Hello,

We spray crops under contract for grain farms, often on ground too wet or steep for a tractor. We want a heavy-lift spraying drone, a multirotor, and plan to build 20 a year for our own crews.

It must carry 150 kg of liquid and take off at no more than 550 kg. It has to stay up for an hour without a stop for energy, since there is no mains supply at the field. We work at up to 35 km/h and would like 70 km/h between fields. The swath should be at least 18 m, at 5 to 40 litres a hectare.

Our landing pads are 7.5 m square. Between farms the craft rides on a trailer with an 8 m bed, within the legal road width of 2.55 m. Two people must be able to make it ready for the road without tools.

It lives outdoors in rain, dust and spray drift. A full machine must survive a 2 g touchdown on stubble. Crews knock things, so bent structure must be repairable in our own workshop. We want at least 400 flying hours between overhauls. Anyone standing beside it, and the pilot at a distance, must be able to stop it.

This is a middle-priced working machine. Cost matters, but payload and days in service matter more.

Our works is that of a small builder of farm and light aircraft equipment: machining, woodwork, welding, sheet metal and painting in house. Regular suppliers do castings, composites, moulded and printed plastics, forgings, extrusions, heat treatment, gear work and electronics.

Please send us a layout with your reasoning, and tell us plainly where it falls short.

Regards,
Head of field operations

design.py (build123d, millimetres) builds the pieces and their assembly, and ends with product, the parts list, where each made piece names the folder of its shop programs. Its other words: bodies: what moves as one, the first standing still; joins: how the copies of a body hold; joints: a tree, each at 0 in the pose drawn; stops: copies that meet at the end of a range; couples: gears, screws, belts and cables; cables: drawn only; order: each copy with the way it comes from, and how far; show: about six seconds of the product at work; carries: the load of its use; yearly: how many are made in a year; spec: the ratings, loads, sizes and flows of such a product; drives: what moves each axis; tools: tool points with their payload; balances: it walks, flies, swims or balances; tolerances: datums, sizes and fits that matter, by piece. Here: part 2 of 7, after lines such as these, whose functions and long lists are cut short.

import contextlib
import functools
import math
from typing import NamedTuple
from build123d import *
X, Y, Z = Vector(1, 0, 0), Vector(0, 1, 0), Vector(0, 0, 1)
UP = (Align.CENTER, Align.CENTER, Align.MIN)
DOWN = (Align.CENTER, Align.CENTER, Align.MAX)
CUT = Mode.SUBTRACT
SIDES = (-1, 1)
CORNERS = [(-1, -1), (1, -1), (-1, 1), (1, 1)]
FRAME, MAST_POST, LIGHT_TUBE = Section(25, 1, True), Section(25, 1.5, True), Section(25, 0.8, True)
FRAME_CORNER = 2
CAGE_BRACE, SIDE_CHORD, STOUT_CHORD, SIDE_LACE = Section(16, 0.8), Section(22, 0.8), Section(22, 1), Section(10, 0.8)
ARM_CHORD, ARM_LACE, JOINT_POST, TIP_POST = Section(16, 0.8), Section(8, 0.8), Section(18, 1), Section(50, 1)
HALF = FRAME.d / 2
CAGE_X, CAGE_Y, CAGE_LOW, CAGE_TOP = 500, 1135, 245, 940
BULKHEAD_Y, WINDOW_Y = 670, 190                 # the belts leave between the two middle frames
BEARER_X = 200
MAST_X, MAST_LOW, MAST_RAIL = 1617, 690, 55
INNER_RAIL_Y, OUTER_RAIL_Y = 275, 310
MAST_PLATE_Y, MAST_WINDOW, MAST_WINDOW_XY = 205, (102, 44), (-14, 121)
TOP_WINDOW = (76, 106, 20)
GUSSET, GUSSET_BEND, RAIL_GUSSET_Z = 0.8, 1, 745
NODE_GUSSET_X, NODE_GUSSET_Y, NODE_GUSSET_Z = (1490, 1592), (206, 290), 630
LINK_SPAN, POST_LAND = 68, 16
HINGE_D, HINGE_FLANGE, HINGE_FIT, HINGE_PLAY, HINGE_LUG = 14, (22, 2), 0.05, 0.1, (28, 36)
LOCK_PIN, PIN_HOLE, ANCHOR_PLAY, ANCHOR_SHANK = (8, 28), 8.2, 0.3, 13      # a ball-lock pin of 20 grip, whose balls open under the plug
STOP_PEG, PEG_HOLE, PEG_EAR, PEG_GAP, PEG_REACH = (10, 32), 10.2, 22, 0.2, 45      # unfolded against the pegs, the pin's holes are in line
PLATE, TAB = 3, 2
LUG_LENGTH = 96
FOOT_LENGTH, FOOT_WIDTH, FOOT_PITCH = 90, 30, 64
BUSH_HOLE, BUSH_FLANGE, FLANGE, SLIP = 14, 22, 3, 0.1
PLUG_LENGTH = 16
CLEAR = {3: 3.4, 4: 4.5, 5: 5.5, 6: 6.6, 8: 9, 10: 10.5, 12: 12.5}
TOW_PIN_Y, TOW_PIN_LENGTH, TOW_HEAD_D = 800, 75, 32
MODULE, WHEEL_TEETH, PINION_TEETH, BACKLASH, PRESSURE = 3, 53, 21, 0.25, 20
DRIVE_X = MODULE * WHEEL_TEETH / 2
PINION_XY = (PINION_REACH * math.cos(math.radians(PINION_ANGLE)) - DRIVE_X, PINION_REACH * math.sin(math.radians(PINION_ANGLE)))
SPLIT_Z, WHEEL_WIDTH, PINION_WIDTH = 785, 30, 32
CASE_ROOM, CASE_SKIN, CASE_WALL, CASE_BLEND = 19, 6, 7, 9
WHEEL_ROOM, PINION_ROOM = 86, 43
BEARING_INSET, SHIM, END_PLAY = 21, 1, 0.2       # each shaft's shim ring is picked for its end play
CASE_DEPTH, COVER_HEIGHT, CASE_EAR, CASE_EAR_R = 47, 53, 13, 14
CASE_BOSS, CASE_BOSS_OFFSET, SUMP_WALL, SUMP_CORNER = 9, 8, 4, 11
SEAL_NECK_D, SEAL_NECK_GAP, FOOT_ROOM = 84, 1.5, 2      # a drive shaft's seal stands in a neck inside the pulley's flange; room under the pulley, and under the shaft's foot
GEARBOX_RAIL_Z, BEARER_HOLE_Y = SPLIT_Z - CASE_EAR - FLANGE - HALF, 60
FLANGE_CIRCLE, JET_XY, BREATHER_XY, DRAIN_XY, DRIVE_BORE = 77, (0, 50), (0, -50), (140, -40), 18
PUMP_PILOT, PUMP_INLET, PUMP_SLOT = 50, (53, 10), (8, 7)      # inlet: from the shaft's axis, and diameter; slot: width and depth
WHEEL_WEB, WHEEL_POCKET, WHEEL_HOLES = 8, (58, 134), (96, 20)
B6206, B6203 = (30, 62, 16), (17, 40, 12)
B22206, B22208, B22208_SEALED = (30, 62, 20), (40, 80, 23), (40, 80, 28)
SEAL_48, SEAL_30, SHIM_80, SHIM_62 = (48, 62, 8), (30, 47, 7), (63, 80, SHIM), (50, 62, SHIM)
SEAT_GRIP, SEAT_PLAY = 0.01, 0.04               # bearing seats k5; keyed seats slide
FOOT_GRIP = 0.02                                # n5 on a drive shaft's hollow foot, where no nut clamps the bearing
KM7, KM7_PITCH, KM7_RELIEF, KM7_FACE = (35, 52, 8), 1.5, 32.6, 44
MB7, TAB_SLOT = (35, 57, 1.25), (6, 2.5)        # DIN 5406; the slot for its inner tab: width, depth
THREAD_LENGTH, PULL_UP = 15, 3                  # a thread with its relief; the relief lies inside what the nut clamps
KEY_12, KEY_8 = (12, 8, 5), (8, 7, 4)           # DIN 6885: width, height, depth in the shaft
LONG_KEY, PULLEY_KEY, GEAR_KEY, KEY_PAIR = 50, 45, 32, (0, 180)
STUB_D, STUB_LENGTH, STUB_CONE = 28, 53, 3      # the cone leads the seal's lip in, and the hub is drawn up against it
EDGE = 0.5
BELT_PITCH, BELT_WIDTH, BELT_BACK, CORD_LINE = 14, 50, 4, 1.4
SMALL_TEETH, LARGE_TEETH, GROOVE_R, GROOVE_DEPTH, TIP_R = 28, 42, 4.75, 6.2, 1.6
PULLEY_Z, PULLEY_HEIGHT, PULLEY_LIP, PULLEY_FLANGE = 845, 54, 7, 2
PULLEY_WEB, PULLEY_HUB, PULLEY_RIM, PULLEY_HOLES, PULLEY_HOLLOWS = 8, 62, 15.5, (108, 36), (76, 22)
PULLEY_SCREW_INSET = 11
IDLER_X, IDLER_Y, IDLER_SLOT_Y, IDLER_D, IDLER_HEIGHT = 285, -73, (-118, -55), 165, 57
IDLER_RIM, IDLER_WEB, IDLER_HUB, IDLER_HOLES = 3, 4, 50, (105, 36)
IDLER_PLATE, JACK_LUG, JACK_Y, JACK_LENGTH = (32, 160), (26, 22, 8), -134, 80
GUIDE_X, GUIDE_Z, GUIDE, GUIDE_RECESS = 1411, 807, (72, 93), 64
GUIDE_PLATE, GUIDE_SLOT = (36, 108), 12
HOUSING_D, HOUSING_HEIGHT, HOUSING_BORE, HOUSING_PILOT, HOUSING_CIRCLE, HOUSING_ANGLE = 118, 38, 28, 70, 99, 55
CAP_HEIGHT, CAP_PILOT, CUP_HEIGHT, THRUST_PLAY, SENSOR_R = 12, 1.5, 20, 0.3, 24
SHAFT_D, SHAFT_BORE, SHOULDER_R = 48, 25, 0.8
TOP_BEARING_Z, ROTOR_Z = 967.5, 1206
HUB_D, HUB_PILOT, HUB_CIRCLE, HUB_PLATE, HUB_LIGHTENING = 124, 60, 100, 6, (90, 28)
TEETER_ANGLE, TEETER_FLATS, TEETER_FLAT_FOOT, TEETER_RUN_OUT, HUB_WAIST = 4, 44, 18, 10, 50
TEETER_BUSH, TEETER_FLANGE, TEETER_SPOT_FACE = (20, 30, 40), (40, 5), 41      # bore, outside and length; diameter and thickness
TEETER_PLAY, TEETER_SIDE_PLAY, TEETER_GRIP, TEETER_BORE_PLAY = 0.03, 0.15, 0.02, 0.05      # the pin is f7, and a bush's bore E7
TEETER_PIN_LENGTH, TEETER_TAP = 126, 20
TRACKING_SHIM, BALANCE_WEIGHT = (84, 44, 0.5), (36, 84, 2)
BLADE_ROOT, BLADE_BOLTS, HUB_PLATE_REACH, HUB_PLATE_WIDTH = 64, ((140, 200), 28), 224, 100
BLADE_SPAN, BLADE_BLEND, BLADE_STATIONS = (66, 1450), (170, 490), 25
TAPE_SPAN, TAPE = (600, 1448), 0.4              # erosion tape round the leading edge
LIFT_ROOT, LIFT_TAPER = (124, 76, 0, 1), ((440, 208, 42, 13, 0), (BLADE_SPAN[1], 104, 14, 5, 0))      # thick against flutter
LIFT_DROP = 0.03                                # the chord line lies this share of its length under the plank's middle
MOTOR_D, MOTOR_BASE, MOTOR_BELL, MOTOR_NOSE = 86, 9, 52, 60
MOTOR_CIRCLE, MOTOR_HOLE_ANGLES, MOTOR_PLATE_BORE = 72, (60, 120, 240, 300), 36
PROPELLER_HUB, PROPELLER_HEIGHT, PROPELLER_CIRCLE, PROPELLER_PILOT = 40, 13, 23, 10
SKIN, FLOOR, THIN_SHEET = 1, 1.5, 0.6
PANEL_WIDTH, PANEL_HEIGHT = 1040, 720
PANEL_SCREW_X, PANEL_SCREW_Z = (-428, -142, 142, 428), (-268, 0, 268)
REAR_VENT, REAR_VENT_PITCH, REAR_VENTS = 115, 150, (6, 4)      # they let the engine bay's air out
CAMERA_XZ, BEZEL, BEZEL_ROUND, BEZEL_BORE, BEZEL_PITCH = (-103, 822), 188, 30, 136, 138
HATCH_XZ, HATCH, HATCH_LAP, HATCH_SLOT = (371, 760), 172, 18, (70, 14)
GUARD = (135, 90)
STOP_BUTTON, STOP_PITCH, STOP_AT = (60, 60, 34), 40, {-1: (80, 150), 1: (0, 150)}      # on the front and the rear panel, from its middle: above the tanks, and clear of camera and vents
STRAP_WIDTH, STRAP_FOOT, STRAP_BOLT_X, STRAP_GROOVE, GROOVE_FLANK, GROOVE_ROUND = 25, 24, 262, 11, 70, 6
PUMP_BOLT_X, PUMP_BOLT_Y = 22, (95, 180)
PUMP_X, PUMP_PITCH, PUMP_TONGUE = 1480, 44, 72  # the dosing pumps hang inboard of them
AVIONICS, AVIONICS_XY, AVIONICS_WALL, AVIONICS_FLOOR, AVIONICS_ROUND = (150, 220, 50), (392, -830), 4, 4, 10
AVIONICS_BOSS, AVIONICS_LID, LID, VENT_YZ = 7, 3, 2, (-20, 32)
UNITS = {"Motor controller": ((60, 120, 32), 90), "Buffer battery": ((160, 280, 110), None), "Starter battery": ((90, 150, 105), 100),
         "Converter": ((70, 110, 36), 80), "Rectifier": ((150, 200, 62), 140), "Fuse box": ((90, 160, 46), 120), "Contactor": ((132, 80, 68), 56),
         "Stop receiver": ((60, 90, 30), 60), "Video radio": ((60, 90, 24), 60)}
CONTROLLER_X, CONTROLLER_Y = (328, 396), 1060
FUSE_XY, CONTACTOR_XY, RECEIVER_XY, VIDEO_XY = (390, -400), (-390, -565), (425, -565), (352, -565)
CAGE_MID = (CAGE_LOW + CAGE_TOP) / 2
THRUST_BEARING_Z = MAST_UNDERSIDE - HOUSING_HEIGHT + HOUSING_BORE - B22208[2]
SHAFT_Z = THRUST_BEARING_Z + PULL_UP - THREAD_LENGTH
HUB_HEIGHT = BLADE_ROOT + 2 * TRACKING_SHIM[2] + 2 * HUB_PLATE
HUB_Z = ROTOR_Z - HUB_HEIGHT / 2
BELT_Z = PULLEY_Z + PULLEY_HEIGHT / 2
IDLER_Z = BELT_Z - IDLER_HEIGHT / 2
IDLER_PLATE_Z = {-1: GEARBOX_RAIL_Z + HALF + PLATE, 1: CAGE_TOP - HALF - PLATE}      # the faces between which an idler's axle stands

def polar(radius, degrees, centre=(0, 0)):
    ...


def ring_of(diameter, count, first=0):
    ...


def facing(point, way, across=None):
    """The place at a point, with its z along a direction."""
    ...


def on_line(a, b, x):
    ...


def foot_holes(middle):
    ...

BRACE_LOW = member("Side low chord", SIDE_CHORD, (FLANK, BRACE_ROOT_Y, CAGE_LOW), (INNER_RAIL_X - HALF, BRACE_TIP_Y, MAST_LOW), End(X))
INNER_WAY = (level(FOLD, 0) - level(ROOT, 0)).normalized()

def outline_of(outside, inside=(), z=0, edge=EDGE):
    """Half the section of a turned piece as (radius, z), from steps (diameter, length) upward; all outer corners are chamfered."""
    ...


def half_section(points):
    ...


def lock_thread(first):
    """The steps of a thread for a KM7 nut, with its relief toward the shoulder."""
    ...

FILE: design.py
def keyseat(key, length, d, z, turn=0):
    """A round-ended seat for a parallel key on the +x side of a shaft, or so far round from there."""
    with BuildSketch(Plane.YZ.offset(d / 2 - key[-1])) as sketch:
        with Locations((0, z)):
            SlotOverall(length, key[0], rotation=90)
    return sketch.sketch.rotate(Axis.Z, turn)


def tab_slot(end, way):
    """Length, diameter and middle of the seat for a tab washer's tongue, which runs out at a shaft's upper (1) or lower (-1) end."""
    length = THREAD_LENGTH + TAB_SLOT[0]
    return length, KM7[0], end - way * (THREAD_LENGTH - EDGE - length / 2)


def keyway_reach(key, d):
    return d / 2 - key[2] + key[1] + 0.3


def keyway(key, d, turns=(0,)):
    """Without the corner radii of 0.4 that a DIN 6885 broach leaves"""
    with BuildSketch() as sketch:
        for turn in turns:
            Rectangle(keyway_reach(key, d), key[0], rotation=turn, align=(Align.MIN, Align.CENTER))
    return sketch.sketch


SEAT_40, SLIDE_40, SEAT_30 = B22208[0] + SEAT_GRIP, B22208[0] - SEAT_PLAY, B6206[0] + SEAT_GRIP
SLEEVE_BORE = B22208[0] + SLIP
BUSH_OUTLINE = outline_of([(BUSH_HOLE - SLIP, FRAME.d), (BUSH_FLANGE, FLANGE)], [(8, FRAME.d + FLANGE)], -FRAME.d)
PLUG_STEPS = [(JOINT_POST.d - 2 * JOINT_POST.wall - 3 * SLIP, PLUG_LENGTH), (JOINT_POST.d, FLANGE)]
PLUG_OUTLINE = outline_of(PLUG_STEPS, [(8, PLUG_LENGTH + FLANGE)], -PLUG_LENGTH)
ANCHOR_PLUG_OUTLINE = outline_of([(PLUG_STEPS[0][0], ANCHOR_SHANK), PLUG_STEPS[1]], [(PIN_HOLE, ANCHOR_SHANK + FLANGE)], -ANCHOR_SHANK)
HINGE_SHANK = PLATE + 2 * HINGE_PLAY
HINGE_BUSH_OUTLINE = outline_of([(HINGE_D - HINGE_FIT, HINGE_SHANK), HINGE_FLANGE], [(PIN_HOLE, HINGE_SHANK + HINGE_FLANGE[1])], edge=0.3)


def make_threaded_bush():
    """M8 through; welded through a square tube so that a screw can't crush it."""
    with BuildPart() as part:
        revolve(half_section(BUSH_OUTLINE), Axis.Z)
    return part.part


def make_post_plug():
    """M8 through; closes the end of a joint post."""
    with BuildPart() as part:
        revolve(half_section(PLUG_OUTLINE), Axis.Z)
    return part.part


def make_anchor_plug():
    """The upper one takes the lock pin; the lower one rests on its lug, and drains the post."""
    with BuildPart() as part:
        revolve(half_section(ANCHOR_PLUG_OUTLINE), Axis.Z)
    return part.part


def make_hinge_bush():
    """A screw clamps it to the end of a joint post; it turns in a hinge lug, which lies between the post and its flange."""
    with BuildPart() as part:
        revolve(half_section(HINGE_BUSH_OUTLINE), Axis.Z)
    return part.part


# Gearbox shafts have z = 0 on the split of the case
COLLAR_D, HUB_BOSS = 38, 50
SLEEVE_Z = BEARING_INSET + B22208_SEALED[2]
PULLEY_ABOVE = PULLEY_Z - SPLIT_Z
DRIVE_SHAFT_FOOT, DRIVE_SHAFT_TOP = -BEARING_INSET - B22206[2], PULLEY_ABOVE + PULLEY_HEIGHT - PULL_UP + THREAD_LENGTH
DRIVE_FOOT_D = B22206[0] + FOOT_GRIP
DRIVE_SHAFT_STEPS = [(DRIVE_FOOT_D, B22206[2]), (COLLAR_D, 2), (SHAFT_D, BEARING_INSET - WHEEL_WIDTH / 2 - 2), (SEAT_40, WHEEL_WIDTH / 2 + SLEEVE_Z),
                     (SLIDE_40, DRIVE_SHAFT_TOP - THREAD_LENGTH - SLEEVE_Z), *lock_thread(False)]
DRIVE_SHAFT_OUTLINE = outline_of(DRIVE_SHAFT_STEPS, [(DRIVE_BORE, DRIVE_SHAFT_TOP - DRIVE_SHAFT_FOOT)], DRIVE_SHAFT_FOOT)
GEAR_KEY_Z, PULLEY_KEY_Z = 3, PULLEY_ABOVE + PULLEY_HEIGHT / 2 - 2


def make_drive_shaft():
    """Two spherical roller bearings take the belt's pull, the upper one close under the pulley. Two keys drive its wheel; the slot in its foot turns the oil pump."""
    with BuildPart() as part:
        revolve(half_section(DRIVE_SHAFT_OUTLINE), Axis.Z)
        for turn in KEY_PAIR:
            extrude(keyseat(KEY_12, GEAR_KEY, B22208[0], GEAR_KEY_Z, turn), KEY_12[1], mode=CUT)
        extrude(keyseat(KEY_12, PULLEY_KEY, B22208[0], PULLEY_KEY_Z), KEY_12[1], mode=CUT)
        extrude(keyseat(TAB_SLOT, *tab_slot(DRIVE_SHAFT_TOP, 1)), TAB_SLOT[0], mode=CUT)
        with BuildSketch(Plane.YZ):
            with Locations((0, DRIVE_SHAFT_FOOT)):
                SlotOverall(2 * PUMP_SLOT[1], PUMP_SLOT[0], rotation=90)
        extrude(amount=B6206[0], both=True, mode=CUT)
    return part.part


def gear_outline(teeth):
    """Involute teeth, the first one on +x, with the root fillet that a hob leaves."""
    pitch, alpha, fillet = MODULE * teeth / 2, math.radians(PRESSURE), 0.3 * MODULE
    base, tip, root = pitch * math.cos(alpha), pitch + MODULE, pitch - 1.25 * MODULE
    involute = lambda r: math.tan(math.acos(base / r)) - math.acos(base / r)
    half = lambda r: math.degrees((math.pi * MODULE - BACKLASH) / (4 * pitch) + involute(pitch) - involute(max(r, base)))
    foot = max(root + 1.5 * fillet, base)
    radii = [foot + (tip - foot) * k / 4 for k in range(5)]
    toe = half(foot) + math.degrees(1.1 * fillet / root)
    with BuildSketch() as sketch:
        with BuildLine():
            for middle in (360 * k / teeth for k in range(teeth)):
                for s in SIDES:
                    Spline(*[polar(r, middle + s * half(r)) for r in radii])
                    ThreePointArc(polar(foot, middle + s * half(foot)), polar(root + 0.46 * fillet, middle + s * (0.68 * half(foot) + 0.32 * toe)), polar(root, middle + s * toe))
                ThreePointArc(polar(tip, middle - half(tip)), polar(tip, middle), polar(tip, middle + half(tip)))
                Line(polar(root, middle + toe), polar(root, middle + 360 / teeth - toe))
        make_face()
    return sketch.sketch


def tip_diameter(teeth):
    return MODULE * (teeth + 2)


WHEEL_HUB = [(WHEEL_POCKET[0], BEARING_INSET - WHEEL_WIDTH / 2 - 2), (HUB_BOSS, 2)]
WHEEL_OUTLINE = outline_of([(tip_diameter(WHEEL_TEETH), WHEEL_WIDTH), *WHEEL_HUB], [(B22208[0], WHEEL_WIDTH / 2 + BEARING_INSET)], -WHEEL_WIDTH / 2)
PINION_SHOULDER = -CASE_DEPTH - 2
PINION_FOOT = PINION_SHOULDER - STUB_CONE - STUB_LENGTH
PINION_KEY_Z, PINION_TAP, PINION_HOLLOW = PINION_FOOT + STUB_LENGTH / 2, 20, 55


def pinion_outline(gear_d):
    stub, collar = (STUB_D - SEAT_PLAY) / 2, (COLLAR_D, BEARING_INSET - PINION_WIDTH / 2)
    shank = outline_of([(SEAT_30, -BEARING_INSET - PINION_SHOULDER), collar, (gear_d, PINION_WIDTH), collar, (SEAT_30, B6206[2])], z=PINION_SHOULDER)
    return [(stub - EDGE, PINION_FOOT), (stub, PINION_FOOT + EDGE), (stub, PINION_SHOULDER - STUB_CONE), (SEAT_30 / 2, PINION_SHOULDER), *shank[2:-1], (0, PINION_FOOT)]


def annulus(inner, outer, z=0):
    with BuildSketch(Plane.XY.offset(z)) as sketch:
        Circle(outer / 2)
        Circle(inner / 2, mode=CUT)
    return sketch.sketch


def web_holes(circle):
    return ring_of(circle, 6, 30)


def make_gear_wheel():
    """Its flanks go out to a gear grinder after hardening, for grade 5 of ISO 1328."""
    with BuildPart() as part:
        extrude(gear_outline(WHEEL_TEETH), WHEEL_WIDTH / 2, both=True)
        revolve(half_section(outline_of(WHEEL_HUB, z=WHEEL_WIDTH / 2)[2:-1] + [(0, WHEEL_WIDTH / 2), (WHEEL_POCKET[0] / 2, WHEEL_WIDTH / 2)]), Axis.Z)
        revolve(half_section([(0, -WHEEL_WIDTH / 2), *[p for p in WHEEL_OUTLINE[::-1] if p[0] < B22208[0] / 2 + 1], (0, BEARING_INSET)]), Axis.Z, mode=CUT)
        for s in SIDES:
            extrude(annulus(*WHEEL_POCKET, s * WHEEL_WEB / 2), s * WHEEL_WIDTH, mode=CUT)
        with Locations(*web_holes(WHEEL_HOLES[0])):
            Hole(WHEEL_HOLES[1] / 2)
        extrude(keyway(KEY_12, B22208[0], KEY_PAIR), WHEEL_WIDTH, both=True, mode=CUT)
    return part.part


def make_pinion_shaft():
    """The same shaft takes the engine's coupling on one side of the gearbox and the generator on the other; its flanks are ground like the wheels'."""
    with BuildPart() as part:
        revolve(half_section(pinion_outline(COLLAR_D)), Axis.Z)
        extrude(gear_outline(PINION_TEETH), PINION_WIDTH / 2, both=True)
        for turn in KEY_PAIR:
            extrude(keyseat(KEY_8, LONG_KEY, STUB_D, PINION_KEY_Z, turn), KEY_8[1], mode=CUT)
        with Locations((0, 0, BEARING_INSET + B6206[2])):
            Hole(DRIVE_BORE / 2, PINION_HOLLOW)
        with Locations(facing((0, 0, PINION_FOOT), -Z)):
            add(tapped(8, PINION_TAP), mode=CUT)
    return part.part


PITCH = {3: 0.5, 4: 0.7, 5: 0.8, 6: 1, 8: 1.25, 10: 1.5, 12: 1.75}


def tap_drill_depth(d, depth):
    return depth + 3 * PITCH[d]


@functools.cache
def tapped(d, depth):
    """The room of a blind tapped hole below z = 0: the thread, then the tap drill with its point."""
    core, floor = (d - PITCH[d]) / 2, -tap_drill_depth(d, depth)
    return Solid.revolve(half_section([(0, 0), (d / 2, 0), (d / 2, -depth), (core, -depth), (core, floor), (0, floor - core * math.tan(math.radians(20)))]).face(), 360, Axis.Z)


def sleeve_outline(length):
    return outline_of([(SHAFT_D, length)], [(SLEEVE_BORE, length)])


SEAL_SLEEVE_OUTLINE = sleeve_outline(PULLEY_ABOVE - SLEEVE_Z)
LOWER_SPACER_OUTLINE = sleeve_outline(PULLEY_Z - THRUST_BEARING_Z - B22208[2])
UPPER_SPACER_OUTLINE = sleeve_outline(TOP_BEARING_Z - PULLEY_Z - PULLEY_HEIGHT)
END_WASHER = 4
END_WASHER_OUTLINE = outline_of([(COLLAR_D, END_WASHER)], [(CLEAR[8], END_WASHER)])


def make_seal_sleeve():
    with BuildPart() as part:
        revolve(half_section(SEAL_SLEEVE_OUTLINE), Axis.Z)
    return part.part


def make_lower_spacer():
    with BuildPart() as part:
        revolve(half_section(LOWER_SPACER_OUTLINE), Axis.Z)
    return part.part


def make_upper_spacer():
    with BuildPart() as part:
        revolve(half_section(UPPER_SPACER_OUTLINE), Axis.Z)
    return part.part


def make_end_washer():
    with BuildPart() as part:
        revolve(half_section(END_WASHER_OUTLINE), Axis.Z)
    return part.part


# ---------------------------------------------------------------- Gearbox case

WHEEL_AXES = [(s * DRIVE_X, 0) for s in SIDES]
PINION_AXES = [PINION_XY, (-PINION_XY[0], -PINION_XY[1])]
OIL_WAYS, OIL_WAY_R = [(10, 62), (-10, -62)], 38
HALF_OF_CASE_SCREWS = [polar(WHEEL_ROOM + CASE_BOSS_OFFSET, a, WHEEL_AXES[1]) for a in (-75, 0, 55, 100)] + [polar(PINION_ROOM + CASE_BOSS_OFFSET, a, PINION_XY) for a in (60, 140)]
CASE_SCREWS = HALF_OF_CASE_SCREWS + [(-x, -y) for x, y in HALF_OF_CASE_SCREWS]
CASE_DOWELS = [polar(WHEEL_ROOM + CASE_BOSS_OFFSET, -27, WHEEL_AXES[1]), polar(WHEEL_ROOM + CASE_BOSS_OFFSET, 205, WHEEL_AXES[0])]
CASE_EARS = [(sx * BEARER_X, sy * BEARER_HOLE_Y) for sx, sy in CORNERS]
GENERATOR_SCREWS = [polar(FLANGE_CIRCLE / 2, 45 + 90 * k, PINION_AXES[1]) for k in range(4)]
OIL_PUMP_SCREWS = ring_of(FLANGE_CIRCLE, 3)
OIL_PUMP_TAPS, SUCTION_XY = [(x - DRIVE_X, y) for x, y in OIL_PUMP_SCREWS], (PUMP_INLET[0] - DRIVE_X, 0)
CASE_FLANGE, SUMP_DEPTH = CASE_ROOM + CASE_SKIN, CASE_DEPTH - CASE_SKIN
CASE_BOSSES = [*zip(WHEEL_AXES, (46, 38)), *[(xy, 46) for xy in PINION_AXES]]
COVER_BOSSES = [(xy, 47) for xy in WHEEL_AXES] + [(xy, 37) for xy in PINION_AXES]
# Stepped bores from the split: (diameter, depth). The oil pump closes the left wheel's, and the pinions' seals stand on a shoulder.
LOWER_SEAT, FOOT_SEAT = (B6206[1], BEARING_INSET + B6206[2]), (B22206[1], -DRIVE_SHAFT_FOOT)
SEAL_DEPTH = LOWER_SEAT[1] + 1 + SEAL_30[2]
FOOT_DEPTH, SEAL_NECK_TOP = FOOT_SEAT[1] + FOOT_ROOM, PULLEY_ABOVE - SEAL_NECK_GAP
CASE_BORES = [(WHEEL_AXES[:1], [FOOT_SEAT, (PUMP_PILOT, CASE_DEPTH)]), (WHEEL_AXES[1:], [FOOT_SEAT, (PUMP_PILOT, FOOT_DEPTH)]),
              (PINION_AXES, [LOWER_SEAT, (SEAL_30[1], SEAL_DEPTH), (36, CASE_DEPTH)])]
COVER_BORES = [(WHEEL_AXES, [(B22208_SEALED[1], SLEEVE_Z + SHIM + END_PLAY), (SEAL_48[1], SEAL_NECK_TOP)]),
               (PINION_AXES, [(B6206[1], LOWER_SEAT[1] + SHIM + END_PLAY), (SHIM_62[0], COVER_HEIGHT - CASE_SKIN)])]
DOWEL, DOWEL_LENGTH, CASE_TAP = 6, 20, 12
DOWEL_SEAT = {-1: DOWEL - 0.02, 1: DOWEL + 0.01}        # pressed into the case; the cover is tapped down over them


def gear_room(wall=0):
    with BuildSketch() as sketch:
        for axes, radius in ((WHEEL_AXES, WHEEL_ROOM), (PINION_AXES, PINION_ROOM), (OIL_WAYS, OIL_WAY_R)):
            with Locations(*axes):
                Circle(radius + wall)
    return sketch.sketch


@functools.cache
def case_outline(ears):
    with BuildSketch() as sketch:
        add(gear_room(CASE_WALL))
        with Locations(*CASE_SCREWS, *CASE_DOWELS):
            Circle(CASE_BOSS)
        for x, y in CASE_EARS if ears else ():
            with Locations((math.copysign(BEARER_X - 30, x), y)):
                SlotCenterToCenter(60, 2 * CASE_EAR_R)
        offset(amount=CASE_BLEND)
        offset(amount=-CASE_BLEND)
    return sketch.sketch


@functools.cache
def sump_outline():
    with BuildSketch() as sketch:
        add(gear_room(SUMP_WALL))
        offset(amount=CASE_BLEND)
        offset(amount=-CASE_BLEND)
    return sketch.sketch


@functools.cache
def sump_room():
    """Between the bearing bosses, under the gears."""
    with BuildSketch() as sketch:
        add(gear_room(-SUMP_CORNER))
        for xy, radius in CASE_BOSSES:
            with Locations(xy):
                Circle(radius + SUMP_CORNER, mode=CUT)
    with BuildSketch() as room:
        for face in sketch.faces():
            add(Face(face.outer_wire().offset_2d(SUMP_CORNER), [wire.offset_2d(-SUMP_CORNER) for wire in face.inner_wires()]))
    return room.sketch


def case_hollows(way, bores):
    """What is cut into a half of the case from the split toward way (1 up, -1 down): gear room, bearing bores and dowel holes."""
    with BuildPart() as part:
        extrude(gear_room(), CASE_ROOM, Z * way)
        for axes, steps in bores:
            with Locations(*[facing((*xy, 0), Z * way) for xy in axes]):
                for d, depth in steps:
                    Cylinder(d / 2, depth, align=UP)
                with Locations((0, 0, CASE_ROOM)):
                    Cone(steps[0][0] / 2 + EDGE, steps[0][0] / 2, EDGE, align=UP)
        with Locations(*CASE_DOWELS):
            Cylinder(DOWEL_SEAT[way] / 2, 2 * COVER_HEIGHT)
    return part.part


def make_gearbox_case():
    """Its sump holds 0.5 litres, which stand 13 under the gears."""
    with BuildPart() as part:
        extrude(case_outline(True), CASE_EAR, -Z)
        extrude(sump_outline(), CASE_DEPTH, -Z)
        add(case_hollows(-1, CASE_BORES), mode=CUT)
        extrude(sump_room(), SUMP_DEPTH, -Z, mode=CUT)
        for places, d in ((CASE_SCREWS, 6), (CASE_EARS, CLEAR[8]), ([SUCTION_XY], PUMP_INLET[1]), ([DRAIN_XY], 10)):       # the drain plug's is M10 x 1
            with Locations(*places):
                Cylinder(d / 2, 2 * CASE_DEPTH, mode=CUT)
        with Locations(*[facing((*xy, -CASE_DEPTH), -Z) for xy in GENERATOR_SCREWS + OIL_PUMP_TAPS]):
            add(tapped(6, CASE_TAP), mode=CUT)
    return part.part


def make_gearbox_cover():
    """Goes onto the case with anaerobic flange sealant. The upper bearings, which no oil reaches, are sealed and greased."""
    with BuildPart() as part:
        extrude(case_outline(False), CASE_FLANGE)
        for xy, radius in COVER_BOSSES:
            with Locations(xy):
                Cylinder(radius, COVER_HEIGHT, align=UP)
        with Locations(*WHEEL_AXES):
            Cylinder(SEAL_NECK_D / 2, SEAL_NECK_TOP, align=UP)
        add(case_hollows(1, COVER_BORES), mode=CUT)
        for places, d in ((CASE_SCREWS, CLEAR[6]), ([BREATHER_XY, JET_XY], 10)):       # breather and oil jet are M10 x 1
            with Locations(*places):
                Cylinder(d / 2, 2 * COVER_HEIGHT, mode=CUT)
    return part.part


# ---------------------------------------------------------------- Belt drive

def pulley_d(teeth):
    return teeth * BELT_PITCH / math.pi - 2 * CORD_LINE


def pulley_outline(teeth):
    return outline_of([(pulley_d(teeth), PULLEY_HEIGHT)], [(B22208[0], PULLEY_HEIGHT)])


@functools.cache
def tooth_outline(teeth):
    """Round-bottomed grooves that flare out over the tip radii; the first one lies on +x."""
    tip = pulley_d(teeth) / 2
    groove, crest, apart = tip - GROOVE_DEPTH + GROOVE_R, tip - TIP_R, GROOVE_R + TIP_R
    aside = math.degrees(math.acos((groove**2 + crest**2 - apart**2) / (2 * groove * crest)))
    with BuildSketch() as sketch:
        with BuildLine():
            for middle in (360 * k / teeth for k in range(teeth)):
                centre = Vector(polar(groove, middle))
                flank = {s: centre + (Vector(polar(crest, middle + s * aside)) - centre) * (GROOVE_R / apart) for s in SIDES}
                ThreePointArc(flank[-1], polar(tip - GROOVE_DEPTH, middle), flank[1])
                for s in SIDES:
                    RadiusArc(flank[s], polar(tip, middle + s * aside), -s * TIP_R)
                RadiusArc(polar(tip, middle + aside), polar(tip, middle + 360 / teeth - aside), -tip)
        make_face()
    return sketch.sketch


def pulley_screws(teeth):
    return ring_of(round(pulley_d(teeth)) - 2 * PULLEY_SCREW_INSET, 6)


PULLEY_TAP, PULLEY_POCKET = 10, (PULLEY_HUB, round(pulley_d(LARGE_TEETH)) - 2 * PULLEY_RIM)


def toothed_pulley(teeth, holes):
    """A flange is screwed to each face."""
    with BuildPart() as part:
        extrude(tooth_outline(teeth), PULLEY_HEIGHT)
        revolve(half_section([(0, 0), *[p for p in pulley_outline(teeth)[::-1] if p[0] < B22208[0] / 2 + 1], (0, PULLEY_HEIGHT)]), Axis.Z, mode=CUT)
        extrude(keyway(KEY_12, B22208[0]), PULLEY_HEIGHT, mode=CUT)
        with Locations(*web_holes(holes[0])):
            Hole(holes[1] / 2)
        with Locations(*[facing((*xy, z), way) for xy in pulley_screws(teeth) for z, way in ((PULLEY_HEIGHT, Z), (0, -Z))]):
            add(tapped(4, PULLEY_TAP), mode=CUT)
    return part.part


def make_drive_pulley():
    return toothed_pulley(SMALL_TEETH, PULLEY_HOLLOWS)


def make_mast_pulley():
    with BuildPart() as part:
        add(toothed_pulley(LARGE_TEETH, PULLEY_HOLES))
        extrude(annulus(*PULLEY_POCKET, PULLEY_WEB), PULLEY_HEIGHT, mode=CUT)
    return part.part


def pulley_flange(teeth):
    with BuildPart() as part:
        extrude(annulus(round(pulley_d(teeth)) - 2 * PULLEY_RIM - 2, round(pulley_d(teeth)) + 2 * PULLEY_LIP), PULLEY_FLANGE)
        with Locations(*pulley_screws(teeth)):
            Hole(CLEAR[4] / 2)
    return part.part


def make_drive_pulley_flange():
    return pulley_flange(SMALL_TEETH)


def make_mast_pulley_flange():
    return pulley_flange(LARGE_TEETH)


IDLER_INSET, IDLER_COLLAR, IDLER_TAP = 3, 23, 20
IDLER_SPACER = IDLER_HEIGHT - 2 * IDLER_INSET - 2 * B6203[2]  # one between the bearings, one above them
IDLER_SEAT = (B6203[1] - 0.015, IDLER_INSET + B6203[2])       # M7, as the outer rings turn
IDLER_POCKET = (IDLER_HUB, IDLER_D - 2 * IDLER_RIM)
IDLER_ROLLER_OUTLINE = outline_of([(IDLER_D, IDLER_HEIGHT)], [IDLER_SEAT, (34, IDLER_SPACER), IDLER_SEAT])
IDLER_SPACER_OUTLINE = outline_of([(IDLER_COLLAR, IDLER_SPACER)], [(B6203[0] + SLIP, IDLER_SPACER)])
IDLER_AXLE_STEPS = [(IDLER_COLLAR, IDLER_Z + IDLER_INSET - IDLER_PLATE_Z[-1]), (B6203[0] - SEAT_GRIP, IDLER_PLATE_Z[1] - IDLER_Z - IDLER_INSET - 1)]
IDLER_AXLE_OUTLINE = outline_of(IDLER_AXLE_STEPS)


def make_idler_roller():
    """A third larger than the drive pulley, as it bends the belt backward."""
    with BuildPart() as part:
        revolve(half_section(IDLER_ROLLER_OUTLINE), Axis.Z)
        for s in SIDES:
            extrude(annulus(*IDLER_POCKET, (IDLER_HEIGHT + s * IDLER_WEB) / 2), s * IDLER_HEIGHT, mode=CUT)
        with Locations(*web_holes(IDLER_HOLES[0])):
            Hole(IDLER_HOLES[1] / 2)
    return part.part


def make_idler_spacer():
    with BuildPart() as part:
        revolve(half_section(IDLER_SPACER_OUTLINE), Axis.Z)
    return part.part


def make_idler_axle():
    """Tapped M8 in both ends; it is shorter than its stack, so that the upper screw clamps the bearings."""
    with BuildPart() as part:
        revolve(half_section(IDLER_AXLE_OUTLINE), Axis.Z)
        with Locations(facing((0, 0, 0), -Z), (0, 0, sum(s[1] for s in IDLER_AXLE_STEPS))):
            add(tapped(8, IDLER_TAP), mode=CUT)
    return part.part

def make_idler_plate():
    """In the cage's y; its tail is welded to a cross tube."""
    with BuildPart() as part:
        with BuildSketch():
            with Locations((0, IDLER_PLATE[1] / 2 - WINDOW_Y - HALF + 3)):
                RectangleRounded(*IDLER_PLATE, 6)
            with Locations((0, sum(IDLER_SLOT_Y) / 2)):
                SlotCenterToCenter(IDLER_SLOT_Y[1] - IDLER_SLOT_Y[0], CLEAR[8], rotation=90, mode=CUT)
        extrude(amount=PLATE)
    return part.part


GUIDE_LIP = (GUIDE[1] - IDLER_HEIGHT) / 2
GUIDE_ROLLER_OUTLINE = outline_of([GUIDE], [(GUIDE_RECESS, GUIDE_LIP), IDLER_SEAT, (34, IDLER_SPACER), IDLER_SEAT, (GUIDE_RECESS, GUIDE_LIP)])
GUIDE_SEAT_Z, GUIDE_PLATE_Z = GUIDE_Z + GUIDE_LIP + IDLER_INSET, CAGE_TOP - STOUT_CHORD.d / 2 - PLATE
GUIDE_STACK = 2 * B6203[2] + IDLER_SPACER
GUIDE_AXLE_STEPS = [(B6203[0] - SEAT_GRIP, GUIDE_STACK - 1), (IDLER_COLLAR, GUIDE_PLATE_Z - GUIDE_SEAT_Z - GUIDE_STACK)]
GUIDE_AXLE_OUTLINE = outline_of(GUIDE_AXLE_STEPS)


def make_guide_roller():
    """Runs on the same bearings and spacer as the idlers."""
    with BuildPart() as part:
        revolve(half_section(GUIDE_ROLLER_OUTLINE), Axis.Z)
    return part.part


def make_guide_axle():
    """Tapped M8 in both ends; it hangs from its collar, and the lower screw clamps the bearings."""
    with BuildPart() as part:
        revolve(half_section(GUIDE_AXLE_OUTLINE), Axis.Z)
        with Locations(facing((0, 0, 0), -Z), (0, 0, sum(s[1] for s in GUIDE_AXLE_STEPS))):
            add(tapped(8, IDLER_TAP), mode=CUT)
    return part.part


def make_guide_plate():
    """The middle of its slot is at the origin; its tail, along -y, is welded under the girder's top chord."""
    width, length = GUIDE_PLATE
    with BuildPart() as part:
        with BuildSketch():
            with Locations((0, (width + GUIDE_SLOT - length) / 2)):
                RectangleRounded(width, length, 8)
            SlotCenterToCenter(GUIDE_SLOT, CLEAR[8], rotation=90, mode=CUT)
        extrude(amount=PLATE)
    return part.part


JACK_HEIGHT = 10


def make_jack_lug():
    """Tapped M8 for the jack bolt; stands on its edge y = 0."""
    with BuildPart() as part:
        with BuildSketch() as sketch:
            Rectangle(*JACK_LUG[:2], align=(Align.CENTER, Align.MIN))
            fillet(sketch.vertices().group_by(Axis.Y)[-1], 6)
            with Locations((0, JACK_HEIGHT)):
                Circle(8 / 2, mode=CUT)
        extrude(amount=JACK_LUG[2])
    return part.part


# ---------------------------------------------------------------- Masts and lift rotors

HOUSING_BOLTS = [polar(HOUSING_CIRCLE / 2, a) for a in (HOUSING_ANGLE, 180 - HOUSING_ANGLE, 180 + HOUSING_ANGLE, -HOUSING_ANGLE)]
HOUSING_OUTLINE = outline_of([(HOUSING_PILOT - SEAT_PLAY, PLATE), (HOUSING_D, HOUSING_HEIGHT)], [(SEAL_48[1], PLATE + HOUSING_HEIGHT - HOUSING_BORE), (B22208[1], HOUSING_BORE)], -PLATE)
CAP_PILOT_D, THRUST_PILOT = B22208[1] - SEAT_PLAY, HOUSING_BORE - B22208[2] - THRUST_PLAY
SEAL_CAP_OUTLINE = outline_of([(CAP_PILOT_D, CAP_PILOT), (HOUSING_D, CAP_HEIGHT)], [(SHAFT_D + 4, CAP_PILOT + 3), (SEAL_48[1], CAP_HEIGHT - 3)], -CAP_PILOT)
CUP_FLOOR = 8
THRUST_CAP_OUTLINE = outline_of([(CAP_PILOT_D, THRUST_PILOT), (HOUSING_D, CAP_HEIGHT), (B22208[1], CUP_HEIGHT - CAP_HEIGHT)],
                                [(70, THRUST_PILOT + CUP_HEIGHT - CUP_FLOOR), (0, CUP_FLOOR)], -THRUST_PILOT)
SHOULDER_Z, SHAFT_TOP = TOP_BEARING_Z + B22208[2], HUB_Z + HUB_HEIGHT
# The lower bearing's seat is js5 and clamped by the nut, so that the shaft draws out upward for a change of belt.
# The nut is drawn to 25 kN, of which the aluminium spacers give up 12 at 30 degrees colder.
ROTOR_SHAFT_STEPS = [*lock_thread(True), (B22208[0], B22208[2] - PULL_UP), (SLIDE_40, TOP_BEARING_Z - THRUST_BEARING_Z - B22208[2]), (SEAT_40, B22208[2]),
                     (SHAFT_D, SHAFT_TOP - SHOULDER_Z)]
ROTOR_SHAFT_OUTLINE = outline_of(ROTOR_SHAFT_STEPS, [(SHAFT_BORE, SHAFT_TOP - SHAFT_Z)])
MAST_KEY_Z, TEETER_Z, ROTOR_SHAFT_TAB = BELT_Z - SHAFT_Z, ROTOR_Z - SHAFT_Z, tab_slot(0, -1)
TEETER_PIN_D = TEETER_BUSH[0] - TEETER_PLAY
TEETER_HOLE, TEETER_SEAT = TEETER_PIN_D - TEETER_GRIP, TEETER_FLATS / 2 + TEETER_SIDE_PLAY + TEETER_BUSH[2] - TEETER_FLANGE[1]
HUB_EDGE = 1
TEETER_PIN_OUTLINE = outline_of([(TEETER_PIN_D, TEETER_PIN_LENGTH)], z=-TEETER_PIN_LENGTH / 2, edge=HUB_EDGE)


def hub_outline():
    """The bore flares from its waist toward both ends; the shaft lies along these cones at the teeter's stops."""
    slope, middle = math.tan(math.radians(TEETER_ANGLE)), HUB_HEIGHT / 2
    throat = SHAFT_D / 2 / math.cos(math.radians(TEETER_ANGLE))
    mouth, waist = throat + slope * (middle - HUB_EDGE), (HUB_WAIST / 2 - throat) / slope
    pilot = (HUB_PILOT - SEAT_PLAY, HUB_PLATE)
    points = outline_of([pilot, (HUB_D, HUB_HEIGHT - 2 * HUB_PLATE), pilot], [(2 * mouth, HUB_HEIGHT)], edge=HUB_EDGE)
    return points[:-2] + [(HUB_WAIST / 2, middle + waist), (HUB_WAIST / 2, middle - waist)] + points[-2:]


HUB_OUTLINE = hub_outline()
HUB_BOLTS, HUB_HOLLOWS = ring_of(HUB_CIRCLE, 6), [(x, y) for x, y in web_holes(HUB_LIGHTENING[0]) if abs(x) > TEETER_BUSH[1]]
BLADE_HOLES = [(r, s * BLADE_BOLTS[1]) for r in BLADE_BOLTS[0] for s in SIDES]
BLADE_HOLE_D = 10.1


def bolted_ring(outline):
    with BuildPart() as part:
        revolve(half_section(outline), Axis.Z)
        with Locations(*HOUSING_BOLTS):
            Hole(CLEAR[8] / 2)
    return part.part


def make_mast_housing():
    """One stands on the upper mast plate and one hangs under the lower. Their bearings align themselves, so the welded plates need no machining."""
    return bolted_ring(HOUSING_OUTLINE)


def make_seal_cap():
    return bolted_ring(SEAL_CAP_OUTLINE)


def make_thrust_cap():
    with BuildPart() as part:
        add(bolted_ring(THRUST_CAP_OUTLINE))
        with Locations((SENSOR_R, 0)):
            Hole(8 / 2)                                        # M8 x 1, for the speed sensor
    return part.part


def make_rotor_shaft():
    """The teeter pin drives the head; the ends of its bushes run on the two flats."""
    with BuildPart() as part:
        revolve(half_section(ROTOR_SHAFT_OUTLINE), Axis.Z)
        shoulder = SHOULDER_Z - SHAFT_Z
        fillet(part.edges().filter_by_position(Axis.Z, shoulder - SLIP, shoulder + SLIP).filter_by(GeomType.CIRCLE).sort_by(SortBy.RADIUS)[0], SHOULDER_R)
        extrude(keyseat(KEY_12, LONG_KEY, B22208[0], MAST_KEY_Z), KEY_12[1], mode=CUT)
        extrude(keyseat(TAB_SLOT, *ROTOR_SHAFT_TAB), TAB_SLOT[0], mode=CUT)
        with BuildSketch(Plane.YZ):
            with Locations(*[(s * (TEETER_FLATS / 2 + TEETER_RUN_OUT), TEETER_Z - TEETER_FLAT_FOOT + HUB_HEIGHT / 2) for s in SIDES]):
                SlotCenterToCenter(HUB_HEIGHT, 2 * TEETER_RUN_OUT, rotation=90)
        extrude(amount=SHAFT_D / 2, both=True, mode=CUT)
        with Locations(facing((0, 0, TEETER_Z), Y)):
            Cylinder(TEETER_HOLE / 2, SHAFT_D, mode=CUT)
    return part.part


def make_rotor_hub():
    with BuildPart() as part:
        revolve(half_section(HUB_OUTLINE), Axis.Z)
        with Locations(*HUB_BOLTS):
            Hole(CLEAR[10] / 2)
        with Locations(*HUB_HOLLOWS):
            Hole(HUB_LIGHTENING[1] / 2)
        with Locations(facing((0, 0, HUB_HEIGHT / 2), Y)):
            Cylinder(TEETER_BUSH[1] / 2, HUB_D, mode=CUT)
        with Locations(*[facing((0, s * TEETER_SEAT, HUB_HEIGHT / 2), Y * s) for s in SIDES]):
            Cylinder(TEETER_SPOT_FACE / 2, 2 * TEETER_FLANGE[1], align=UP, mode=CUT)
            Cone(TEETER_BUSH[1] / 2, TEETER_BUSH[1] / 2 + EDGE, EDGE, align=DOWN, mode=CUT)
    return part.part


def make_teeter_pin():
    """Pressed through the rotor shaft; a washer on each end keeps it and the bushes in."""
    with BuildPart() as part:
        revolve(half_section(TEETER_PIN_OUTLINE), Axis.Z)
        with Locations(*[facing((0, 0, s * TEETER_PIN_LENGTH / 2), Z * s) for s in SIDES]):
            add(tapped(8, TEETER_TAP), mode=CUT)
    return part.part


def make_hub_plate():
    """Two of them clamp the hub and both blade roots."""
    with BuildPart() as part:
        with BuildSketch():
            RectangleRounded(2 * HUB_PLATE_REACH, HUB_PLATE_WIDTH, 22)
            Circle(HUB_D / 2)
        extrude(amount=HUB_PLATE)
        Hole(HUB_PILOT / 2)
        with Locations(*HUB_BOLTS):
            Hole(CLEAR[10] / 2)
        with Locations(*[(s * x, y) for s in SIDES for x, y in BLADE_HOLES]):
            Hole(BLADE_HOLE_D / 2)
    return part.part


def make_tracking_shim():
    """Lies over and under each edge of a blade's root; one that is moved from the top to the bottom twists the blade by half a degree."""
    return drilled_plate(rounded(*TRACKING_SHIM[:2], 4), TRACKING_SHIM[2], [(CLEAR[10], [(r - sum(BLADE_BOLTS[0]) / 2, 0) for r in BLADE_BOLTS[0]])])


def make_balance_weight():
    """Lies under a blade's outer nuts and gives 9 kg mm. Up to four are stacked and the last is filed, until the head balances on knife edges."""
    return drilled_plate(rounded(*BALANCE_WEIGHT[:2], 6), BALANCE_WEIGHT[2], [(CLEAR[10], [(0, s * BLADE_BOLTS[1]) for s in SIDES])])


def blade_section(station, hand, trailing, drop=0.015):
    """A cambered section across x; hand 1 has its leading edge toward +y, and turns anticlockwise seen from above."""
    radius, chord, thick, pitch, blunt = station
    turn = math.radians(pitch)

    def point(k, face):
        t = (1 - math.cos(math.pi * k / 12)) / 2
        slim = 5 * (0.2969 * math.sqrt(t) - 0.126 * t - 0.3516 * t**2 + 0.2843 * t**3 - 0.1036 * t**4)
        full = 0.5 * (1 - abs(2 * t - 1) ** 3) ** 0.5
        half = thick * (slim + (full - slim) * blunt) + t**4 * trailing / 2
        u, w = chord * (0.5 - t), (1 - blunt) * chord * (0.14 * t * (1 - t) - drop) + face * half
        return Vector(radius, hand * (u * math.cos(turn) - w * math.sin(turn)), u * math.sin(turn) + w * math.cos(turn))
    points = [point(k, 1) for k in range(12, 0, -1)] + [point(k, -1) for k in range(13)]
    return Face(Wire([Edge.make_spline(points, parameters=list(range(len(points)))), Edge.make_line(points[-1], points[0])]))


def lift_station(radius):
    """The blunt root blends into an aerofoil that tapers and untwists evenly toward the tip."""
    inner, outer = LIFT_TAPER
    foil = [a + (b - a) * (radius - inner[0]) / (outer[0] - inner[0]) for a, b in zip(inner[1:], outer[1:])]
    t = min(max((radius - BLADE_BLEND[0]) / (BLADE_BLEND[1] - BLADE_BLEND[0]), 0), 1)
    return radius, *[a + (b - a) * t**3 * (10 - 15 * t + 6 * t**2) for a, b in zip(LIFT_ROOT, foil)]


@functools.cache
def lift_blade_body(hand):
    radii = [BLADE_SPAN[0] + (BLADE_SPAN[1] - BLADE_SPAN[0]) * (k / (BLADE_STATIONS - 1)) ** 1.3 for k in range(BLADE_STATIONS)]
    return Solid.make_loft([blade_section(lift_station(r), hand, 2.4, LIFT_DROP).outer_wire() for r in radii])


def lift_blade(hand):
    """Routed from a laminated plank, whose two faces stay as the flats of the root. The painted blades are paired by their moments, within 1 %."""
    with BuildPart() as part:
        add(lift_blade_body(hand))
        Box(4 * BLADE_SPAN[1], 400, BLADE_ROOT, mode=Mode.INTERSECT)
        with Locations(*BLADE_HOLES):
            Cylinder(BLADE_HOLE_D / 2, 2 * BLADE_ROOT, mode=CUT)
    return part.part


def make_right_lift_blade():
    return lift_blade(1)


def make_left_lift_blade():
    return lift_blade(-1)


def edge_tape(hand):
    """Wraps the first seventh of the chord, where spray and grit strike."""
    def section(radius):
        skin = blade_section(lift_station(radius), hand, 2.4, LIFT_DROP).edges().sort_by(SortBy.LENGTH)[-1].geom_adaptor()
        points = [Vector(skin.Value(9 + k / 4)) for k in range(25)]
        outward = [Vector(skin.DN(9 + k / 4, 1)).normalized().cross(X) * -hand for k in range(25)]
        inner, outer = [[p + way * lift for p, way in zip(points, outward)] for lift in (0.02, TAPE)]
        return Wire([Edge.make_spline(inner, parameters=list(range(25))), Edge.make_line(inner[-1], outer[-1]),
                     Edge.make_spline(outer[::-1], parameters=list(range(25))), Edge.make_line(outer[0], inner[0])])
    return Solid.make_loft([section(TAPE_SPAN[0] + (TAPE_SPAN[1] - TAPE_SPAN[0]) * k / 6) for k in range(7)])


# ---------------------------------------------------------------- Flat and folded pieces

def drilled_plate(outline, thickness, holes):
    """A flat piece on z = 0; holes are (diameter, places)."""
    with BuildPart() as part:
        with BuildSketch():
            add(outline)
            for d, places in holes:
                with Locations(*places):
                    Circle(d / 2, mode=CUT)
        extrude(amount=thickness)
    return part.part


def rounded(width, height, radius):
    with BuildSketch() as sketch:
        RectangleRounded(width, height, radius)
    return sketch.sketch


def disc(d):
    with BuildSketch() as sketch:
        Circle(d / 2)
    return sketch.sketch


def grid(dx, dy):
    return [(sx * dx / 2, sy * dy / 2) for sx, sy in CORNERS]


def lug_face(eye, tail, span):
    """Its eye is at the origin, and its tail along -x."""
    flare = 90 - math.degrees(math.asin((tail - eye) / 2 / span))
    with BuildSketch() as sketch:
        Circle(eye / 2)
        with Locations((-span, 0)):
            Circle(tail / 2)
        Polygon(polar(eye / 2, -flare), polar(eye / 2, flare), polar(tail / 2, flare, (-span, 0)), polar(tail / 2, -flare, (-span, 0)), align=None)
    return sketch.sketch


def with_ear(face, peg):
    """An ear from the eye to a stop peg."""
    with BuildSketch() as sketch:
        add(face)
        SlotCenterPoint(Vector(peg) / 2, peg, PEG_EAR)
    return sketch.sketch


ROOT_PEG = tuple((INNER_WAY * PEG_REACH + Z.cross(INNER_WAY) * ((ARM_CHORD.d + STOP_PEG[0]) / 2 + PEG_GAP)))[:2]
ANCHOR_PEG = (0, (JOINT_POST.d + STOP_PEG[0]) / 2 + PEG_GAP)


def make_lug():
    return drilled_plate(lug_face(FRAME.d, FRAME.d, LUG_LENGTH - FRAME.d), TAB, [(8.5, [(0, 0)])])


def make_anchor_lug():
    return drilled_plate(with_ear(lug_face(FRAME.d, FRAME.d, LUG_LENGTH - FRAME.d), ANCHOR_PEG), PLATE, [(PIN_HOLE, [(0, 0)]), (PEG_HOLE, [ANCHOR_PEG])])


def make_hinge_lug():
    """It widens toward its tail, where the arm's lift bends it most."""
    return drilled_plate(lug_face(*HINGE_LUG, LINK_SPAN), PLATE, [(HINGE_D, [(0, 0)])])


def make_root_lug():
    return drilled_plate(with_ear(lug_face(*HINGE_LUG, LINK_SPAN), ROOT_PEG), PLATE, [(HINGE_D, [(0, 0)]), (PEG_HOLE, [ROOT_PEG])])


def make_stop_peg():
    with BuildPart() as part:
        with BuildSketch():
            Circle(STOP_PEG[0] / 2)
        extrude(amount=STOP_PEG[1])
    return part.part


def make_foot_plate():
    return drilled_plate(rounded(FOOT_LENGTH, FOOT_WIDTH, 8), PLATE, [(CLEAR[8], [(x, 0) for x in foot_holes(0)])])


MAST_PLATE = (2 * MAST_RAIL + FRAME.d - 10, 2 * MAST_PLATE_Y, 8)
PUMP_BOLTS = [(0, s * PUMP_PITCH / 2) for s in SIDES]


def make_mast_plate():
    """Lies on the upper rails of a mast frame."""
    with BuildPart() as part:
        add(drilled_plate(rounded(*MAST_PLATE), PLATE, [(HOUSING_PILOT, [(0, 0)]), (CLEAR[8], HOUSING_BOLTS)]))
        with BuildSketch():
            with Locations(*[(0, s * MAST_WINDOW_XY[1]) for s in SIDES]):
                RectangleRounded(*TOP_WINDOW)
        extrude(amount=PLATE, mode=CUT)
    return part.part


def make_thrust_plate():
    """Lies under the lower rails and takes the rotor's lift; its tongue, toward -x, carries the dosing pump."""
    reach = MAST_X - PUMP_X
    with BuildPart() as part:
        with BuildSketch() as sketch:
            RectangleRounded(*MAST_PLATE)
            with Locations((-reach / 2, 0)):
                SlotCenterToCenter(reach, PUMP_TONGUE)
            fillet([v for v in sketch.vertices() if abs(v.X + MAST_PLATE[0] / 2) < SLIP and abs(v.Y) < PUMP_TONGUE], 10)
            with Locations(*[(MAST_WINDOW_XY[0], s * MAST_WINDOW_XY[1]) for s in SIDES]):
                SlotOverall(*MAST_WINDOW, rotation=90, mode=CUT)
        extrude(amount=PLATE)
        for d, places in ((HOUSING_PILOT, [(0, 0)]), (CLEAR[8], HOUSING_BOLTS + [(PUMP_BOLT_X, s * y) for s in SIDES for y in PUMP_BOLT_Y]), (CLEAR[5], shifted(PUMP_BOLTS, (-reach, 0)))):
            with Locations(*places):
                Hole(d / 2)
    return part.part


def channel(width, depth):
    """The section of a folded gusset, whose web lies on y = 0."""
    with BuildSketch() as sketch:
        for inset, mode in ((0, Mode.ADD), (GUSSET, CUT)):
            with Locations((0, depth)):
                RectangleRounded(width - 2 * inset, 2 * (depth - inset), GUSSET_BEND + GUSSET - inset, mode=mode)
        Rectangle(width, depth, align=(Align.CENTER, Align.MIN), mode=Mode.INTERSECT)
    return sketch.sketch


# Width, depth and height of a rail gusset, and width and drop of its tongue
RAIL_GUSSET = (2 * MAST_RAIL + FRAME.d - 2 * FRAME_CORNER, OUTER_RAIL_Y - FRAME_CORNER - WINDOW_Y - HALF, RAIL_GUSSET_Z - MAST_LOW - HALF)
GUSSET_TONGUE = (2 * MAST_RAIL - FRAME.d - 4 * SLIP, FRAME.d - FRAME_CORNER)


def make_rail_gusset():
    """Stands on the ends of both lower rails and ties them to the posts: its web lies on z = 0, with the tongue between the rails along -y."""
    width, depth, height = RAIL_GUSSET
    with BuildPart() as part:
        extrude(Plane.XZ * channel(width, depth), height, Y)
        Box(*GUSSET_TONGUE, GUSSET, align=(Align.CENTER, Align.MAX, Align.MIN))
    return part.part


# A node gusset's cheek, from its inboard lower corner: its top edge lies under the side chord, then under the rail
CHORD_SLOPE = math.atan2(BRACE_LOW.way.Z, BRACE_LOW.way.X)
NODE_GUSSET = (NODE_GUSSET_X[1] - NODE_GUSSET_X[0], NODE_GUSSET_Y[1] - NODE_GUSSET_Y[0], MAST_LOW - HALF - NODE_GUSSET_Z)
NODE_TOE = on_line(BRACE_LOW.a, BRACE_LOW.b, NODE_GUSSET_X[0]).Z - (SIDE_CHORD.d / 2 + SLIP) / math.cos(CHORD_SLOPE) - NODE_GUSSET_Z
NODE_CHEEK = [(NODE_GUSSET[0], NODE_GUSSET[2]), ((NODE_GUSSET[2] - NODE_TOE) / math.tan(CHORD_SLOPE), NODE_GUSSET[2]), (0, NODE_TOE)]


def make_node_gusset():
    """Boxes in the node where a side chord meets the lower rail; its web lies on z = 0."""
    length, width, height = NODE_GUSSET
    with BuildPart() as part:
        extrude(Plane.YZ * channel(width, height), length, X)
        with BuildSketch(Plane.XZ):
            Polygon((0, 0), (length, 0), *NODE_CHEEK, align=None)
        extrude(amount=width, both=True, mode=Mode.INTERSECT)
    return part.part


def make_tow_head():
    """Keeps the rope's eye on the pin."""
    return drilled_plate(disc(TOW_HEAD_D), PLATE, [])


MOTOR_SCREWS = [polar(MOTOR_CIRCLE / 2, a) for a in MOTOR_HOLE_ANGLES]
PROPELLER_SCREWS = ring_of(PROPELLER_CIRCLE, 4, 45)


def make_motor_plate():
    return drilled_plate(disc(MOTOR_D), PLATE, [(MOTOR_PLATE_BORE, [(0, 0)]), (CLEAR[4], MOTOR_SCREWS)])


def make_propeller_clamp():
    return drilled_plate(disc(PROPELLER_HUB - 4), PLATE, [(CLEAR[4], PROPELLER_SCREWS)])


PANEL_SCREWS = [(x, s * (CAGE_TOP - CAGE_MID)) for s in SIDES for x in PANEL_SCREW_X] + [(s * CAGE_X, z) for s in SIDES for z in PANEL_SCREW_Z]
CAMERA_AT, HATCH_AT = (CAMERA_XZ[0], CAMERA_XZ[1] - CAGE_MID), (HATCH_XZ[0], HATCH_XZ[1] - CAGE_MID)
BEZEL_SCREWS, HATCH_SCREWS = grid(BEZEL_PITCH, BEZEL_PITCH), grid(HATCH - HATCH_LAP, HATCH - HATCH_LAP)
CLINCH_HOLE = 5.4


def shifted(places, by):
    return [(x + by[0], y + by[1]) for x, y in places]


STOP_SCREWS = [(0, s * STOP_PITCH / 2) for s in SIDES]


def stop_holes(sy):
    """For the cable boss and the two screws of a panel's stop button."""
    return [(CABLE_HOLE, [STOP_AT[sy]]), (CLEAR[5], shifted(STOP_SCREWS, STOP_AT[sy]))]


def make_rear_panel():
    vents = GridLocations(REAR_VENT_PITCH, REAR_VENT_PITCH, *REAR_VENTS).locations
    return drilled_plate(rounded(PANEL_WIDTH, PANEL_HEIGHT, 6), SKIN, [(CLEAR[6], PANEL_SCREWS), (REAR_VENT, vents), *stop_holes(1)])


def make_front_panel():
    with BuildPart() as part:
        add(drilled_plate(rounded(PANEL_WIDTH, PANEL_HEIGHT, 6), SKIN, [
            (CLEAR[6], PANEL_SCREWS), (BEZEL_BORE, [CAMERA_AT]), (CLEAR[5], shifted(BEZEL_SCREWS, CAMERA_AT)), (CLINCH_HOLE, shifted(HATCH_SCREWS, HATCH_AT)), *stop_holes(-1)]))
        with BuildSketch():
            with Locations(HATCH_AT):
                RectangleRounded(HATCH - 2 * HATCH_LAP, HATCH - 2 * HATCH_LAP, 8)
        extrude(amount=SKIN, mode=CUT)
    return part.part


def make_camera_bezel():
    return drilled_plate(rounded(BEZEL, BEZEL, BEZEL_ROUND), LID, [(BEZEL_BORE, [(0, 0)]), (CLEAR[5], BEZEL_SCREWS)])


def make_hatch():
    with BuildPart() as part:
        add(drilled_plate(rounded(HATCH, HATCH, 4), LID, [(CLEAR[4], HATCH_SCREWS)]))
        with BuildSketch():
            with Locations((20, HATCH / 2 - 50)):
                SlotOverall(*HATCH_SLOT)
        extrude(amount=LID, mode=CUT)
    return part.part


def make_belt_guard():
    return drilled_plate(rounded(*GUARD, 4), FLOOR, [(CLEAR[5], [(s * MAST_RAIL, 0) for s in SIDES])])


def unit_screws(name, xy):
    return [(xy[0], xy[1] + s * UNITS[name][1] / 2) for s in SIDES]


def strap_bolts(middle, spread):
    return [(sx * STRAP_BOLT_X, middle + sy * spread) for sx, sy in CORNERS]


AVIONICS_CORNERS = grid(AVIONICS[0] - 2 * AVIONICS_BOSS - 2, AVIONICS[1] - 2 * AVIONICS_BOSS - 2)
CONTROLLERS = {(sx, sy): [(sx * x, sy * CONTROLLER_Y) for x in CONTROLLER_X] for sx, sy in CORNERS}
FUSE_BOXES = [(s * FUSE_XY[0], FUSE_XY[1]) for s in SIDES]
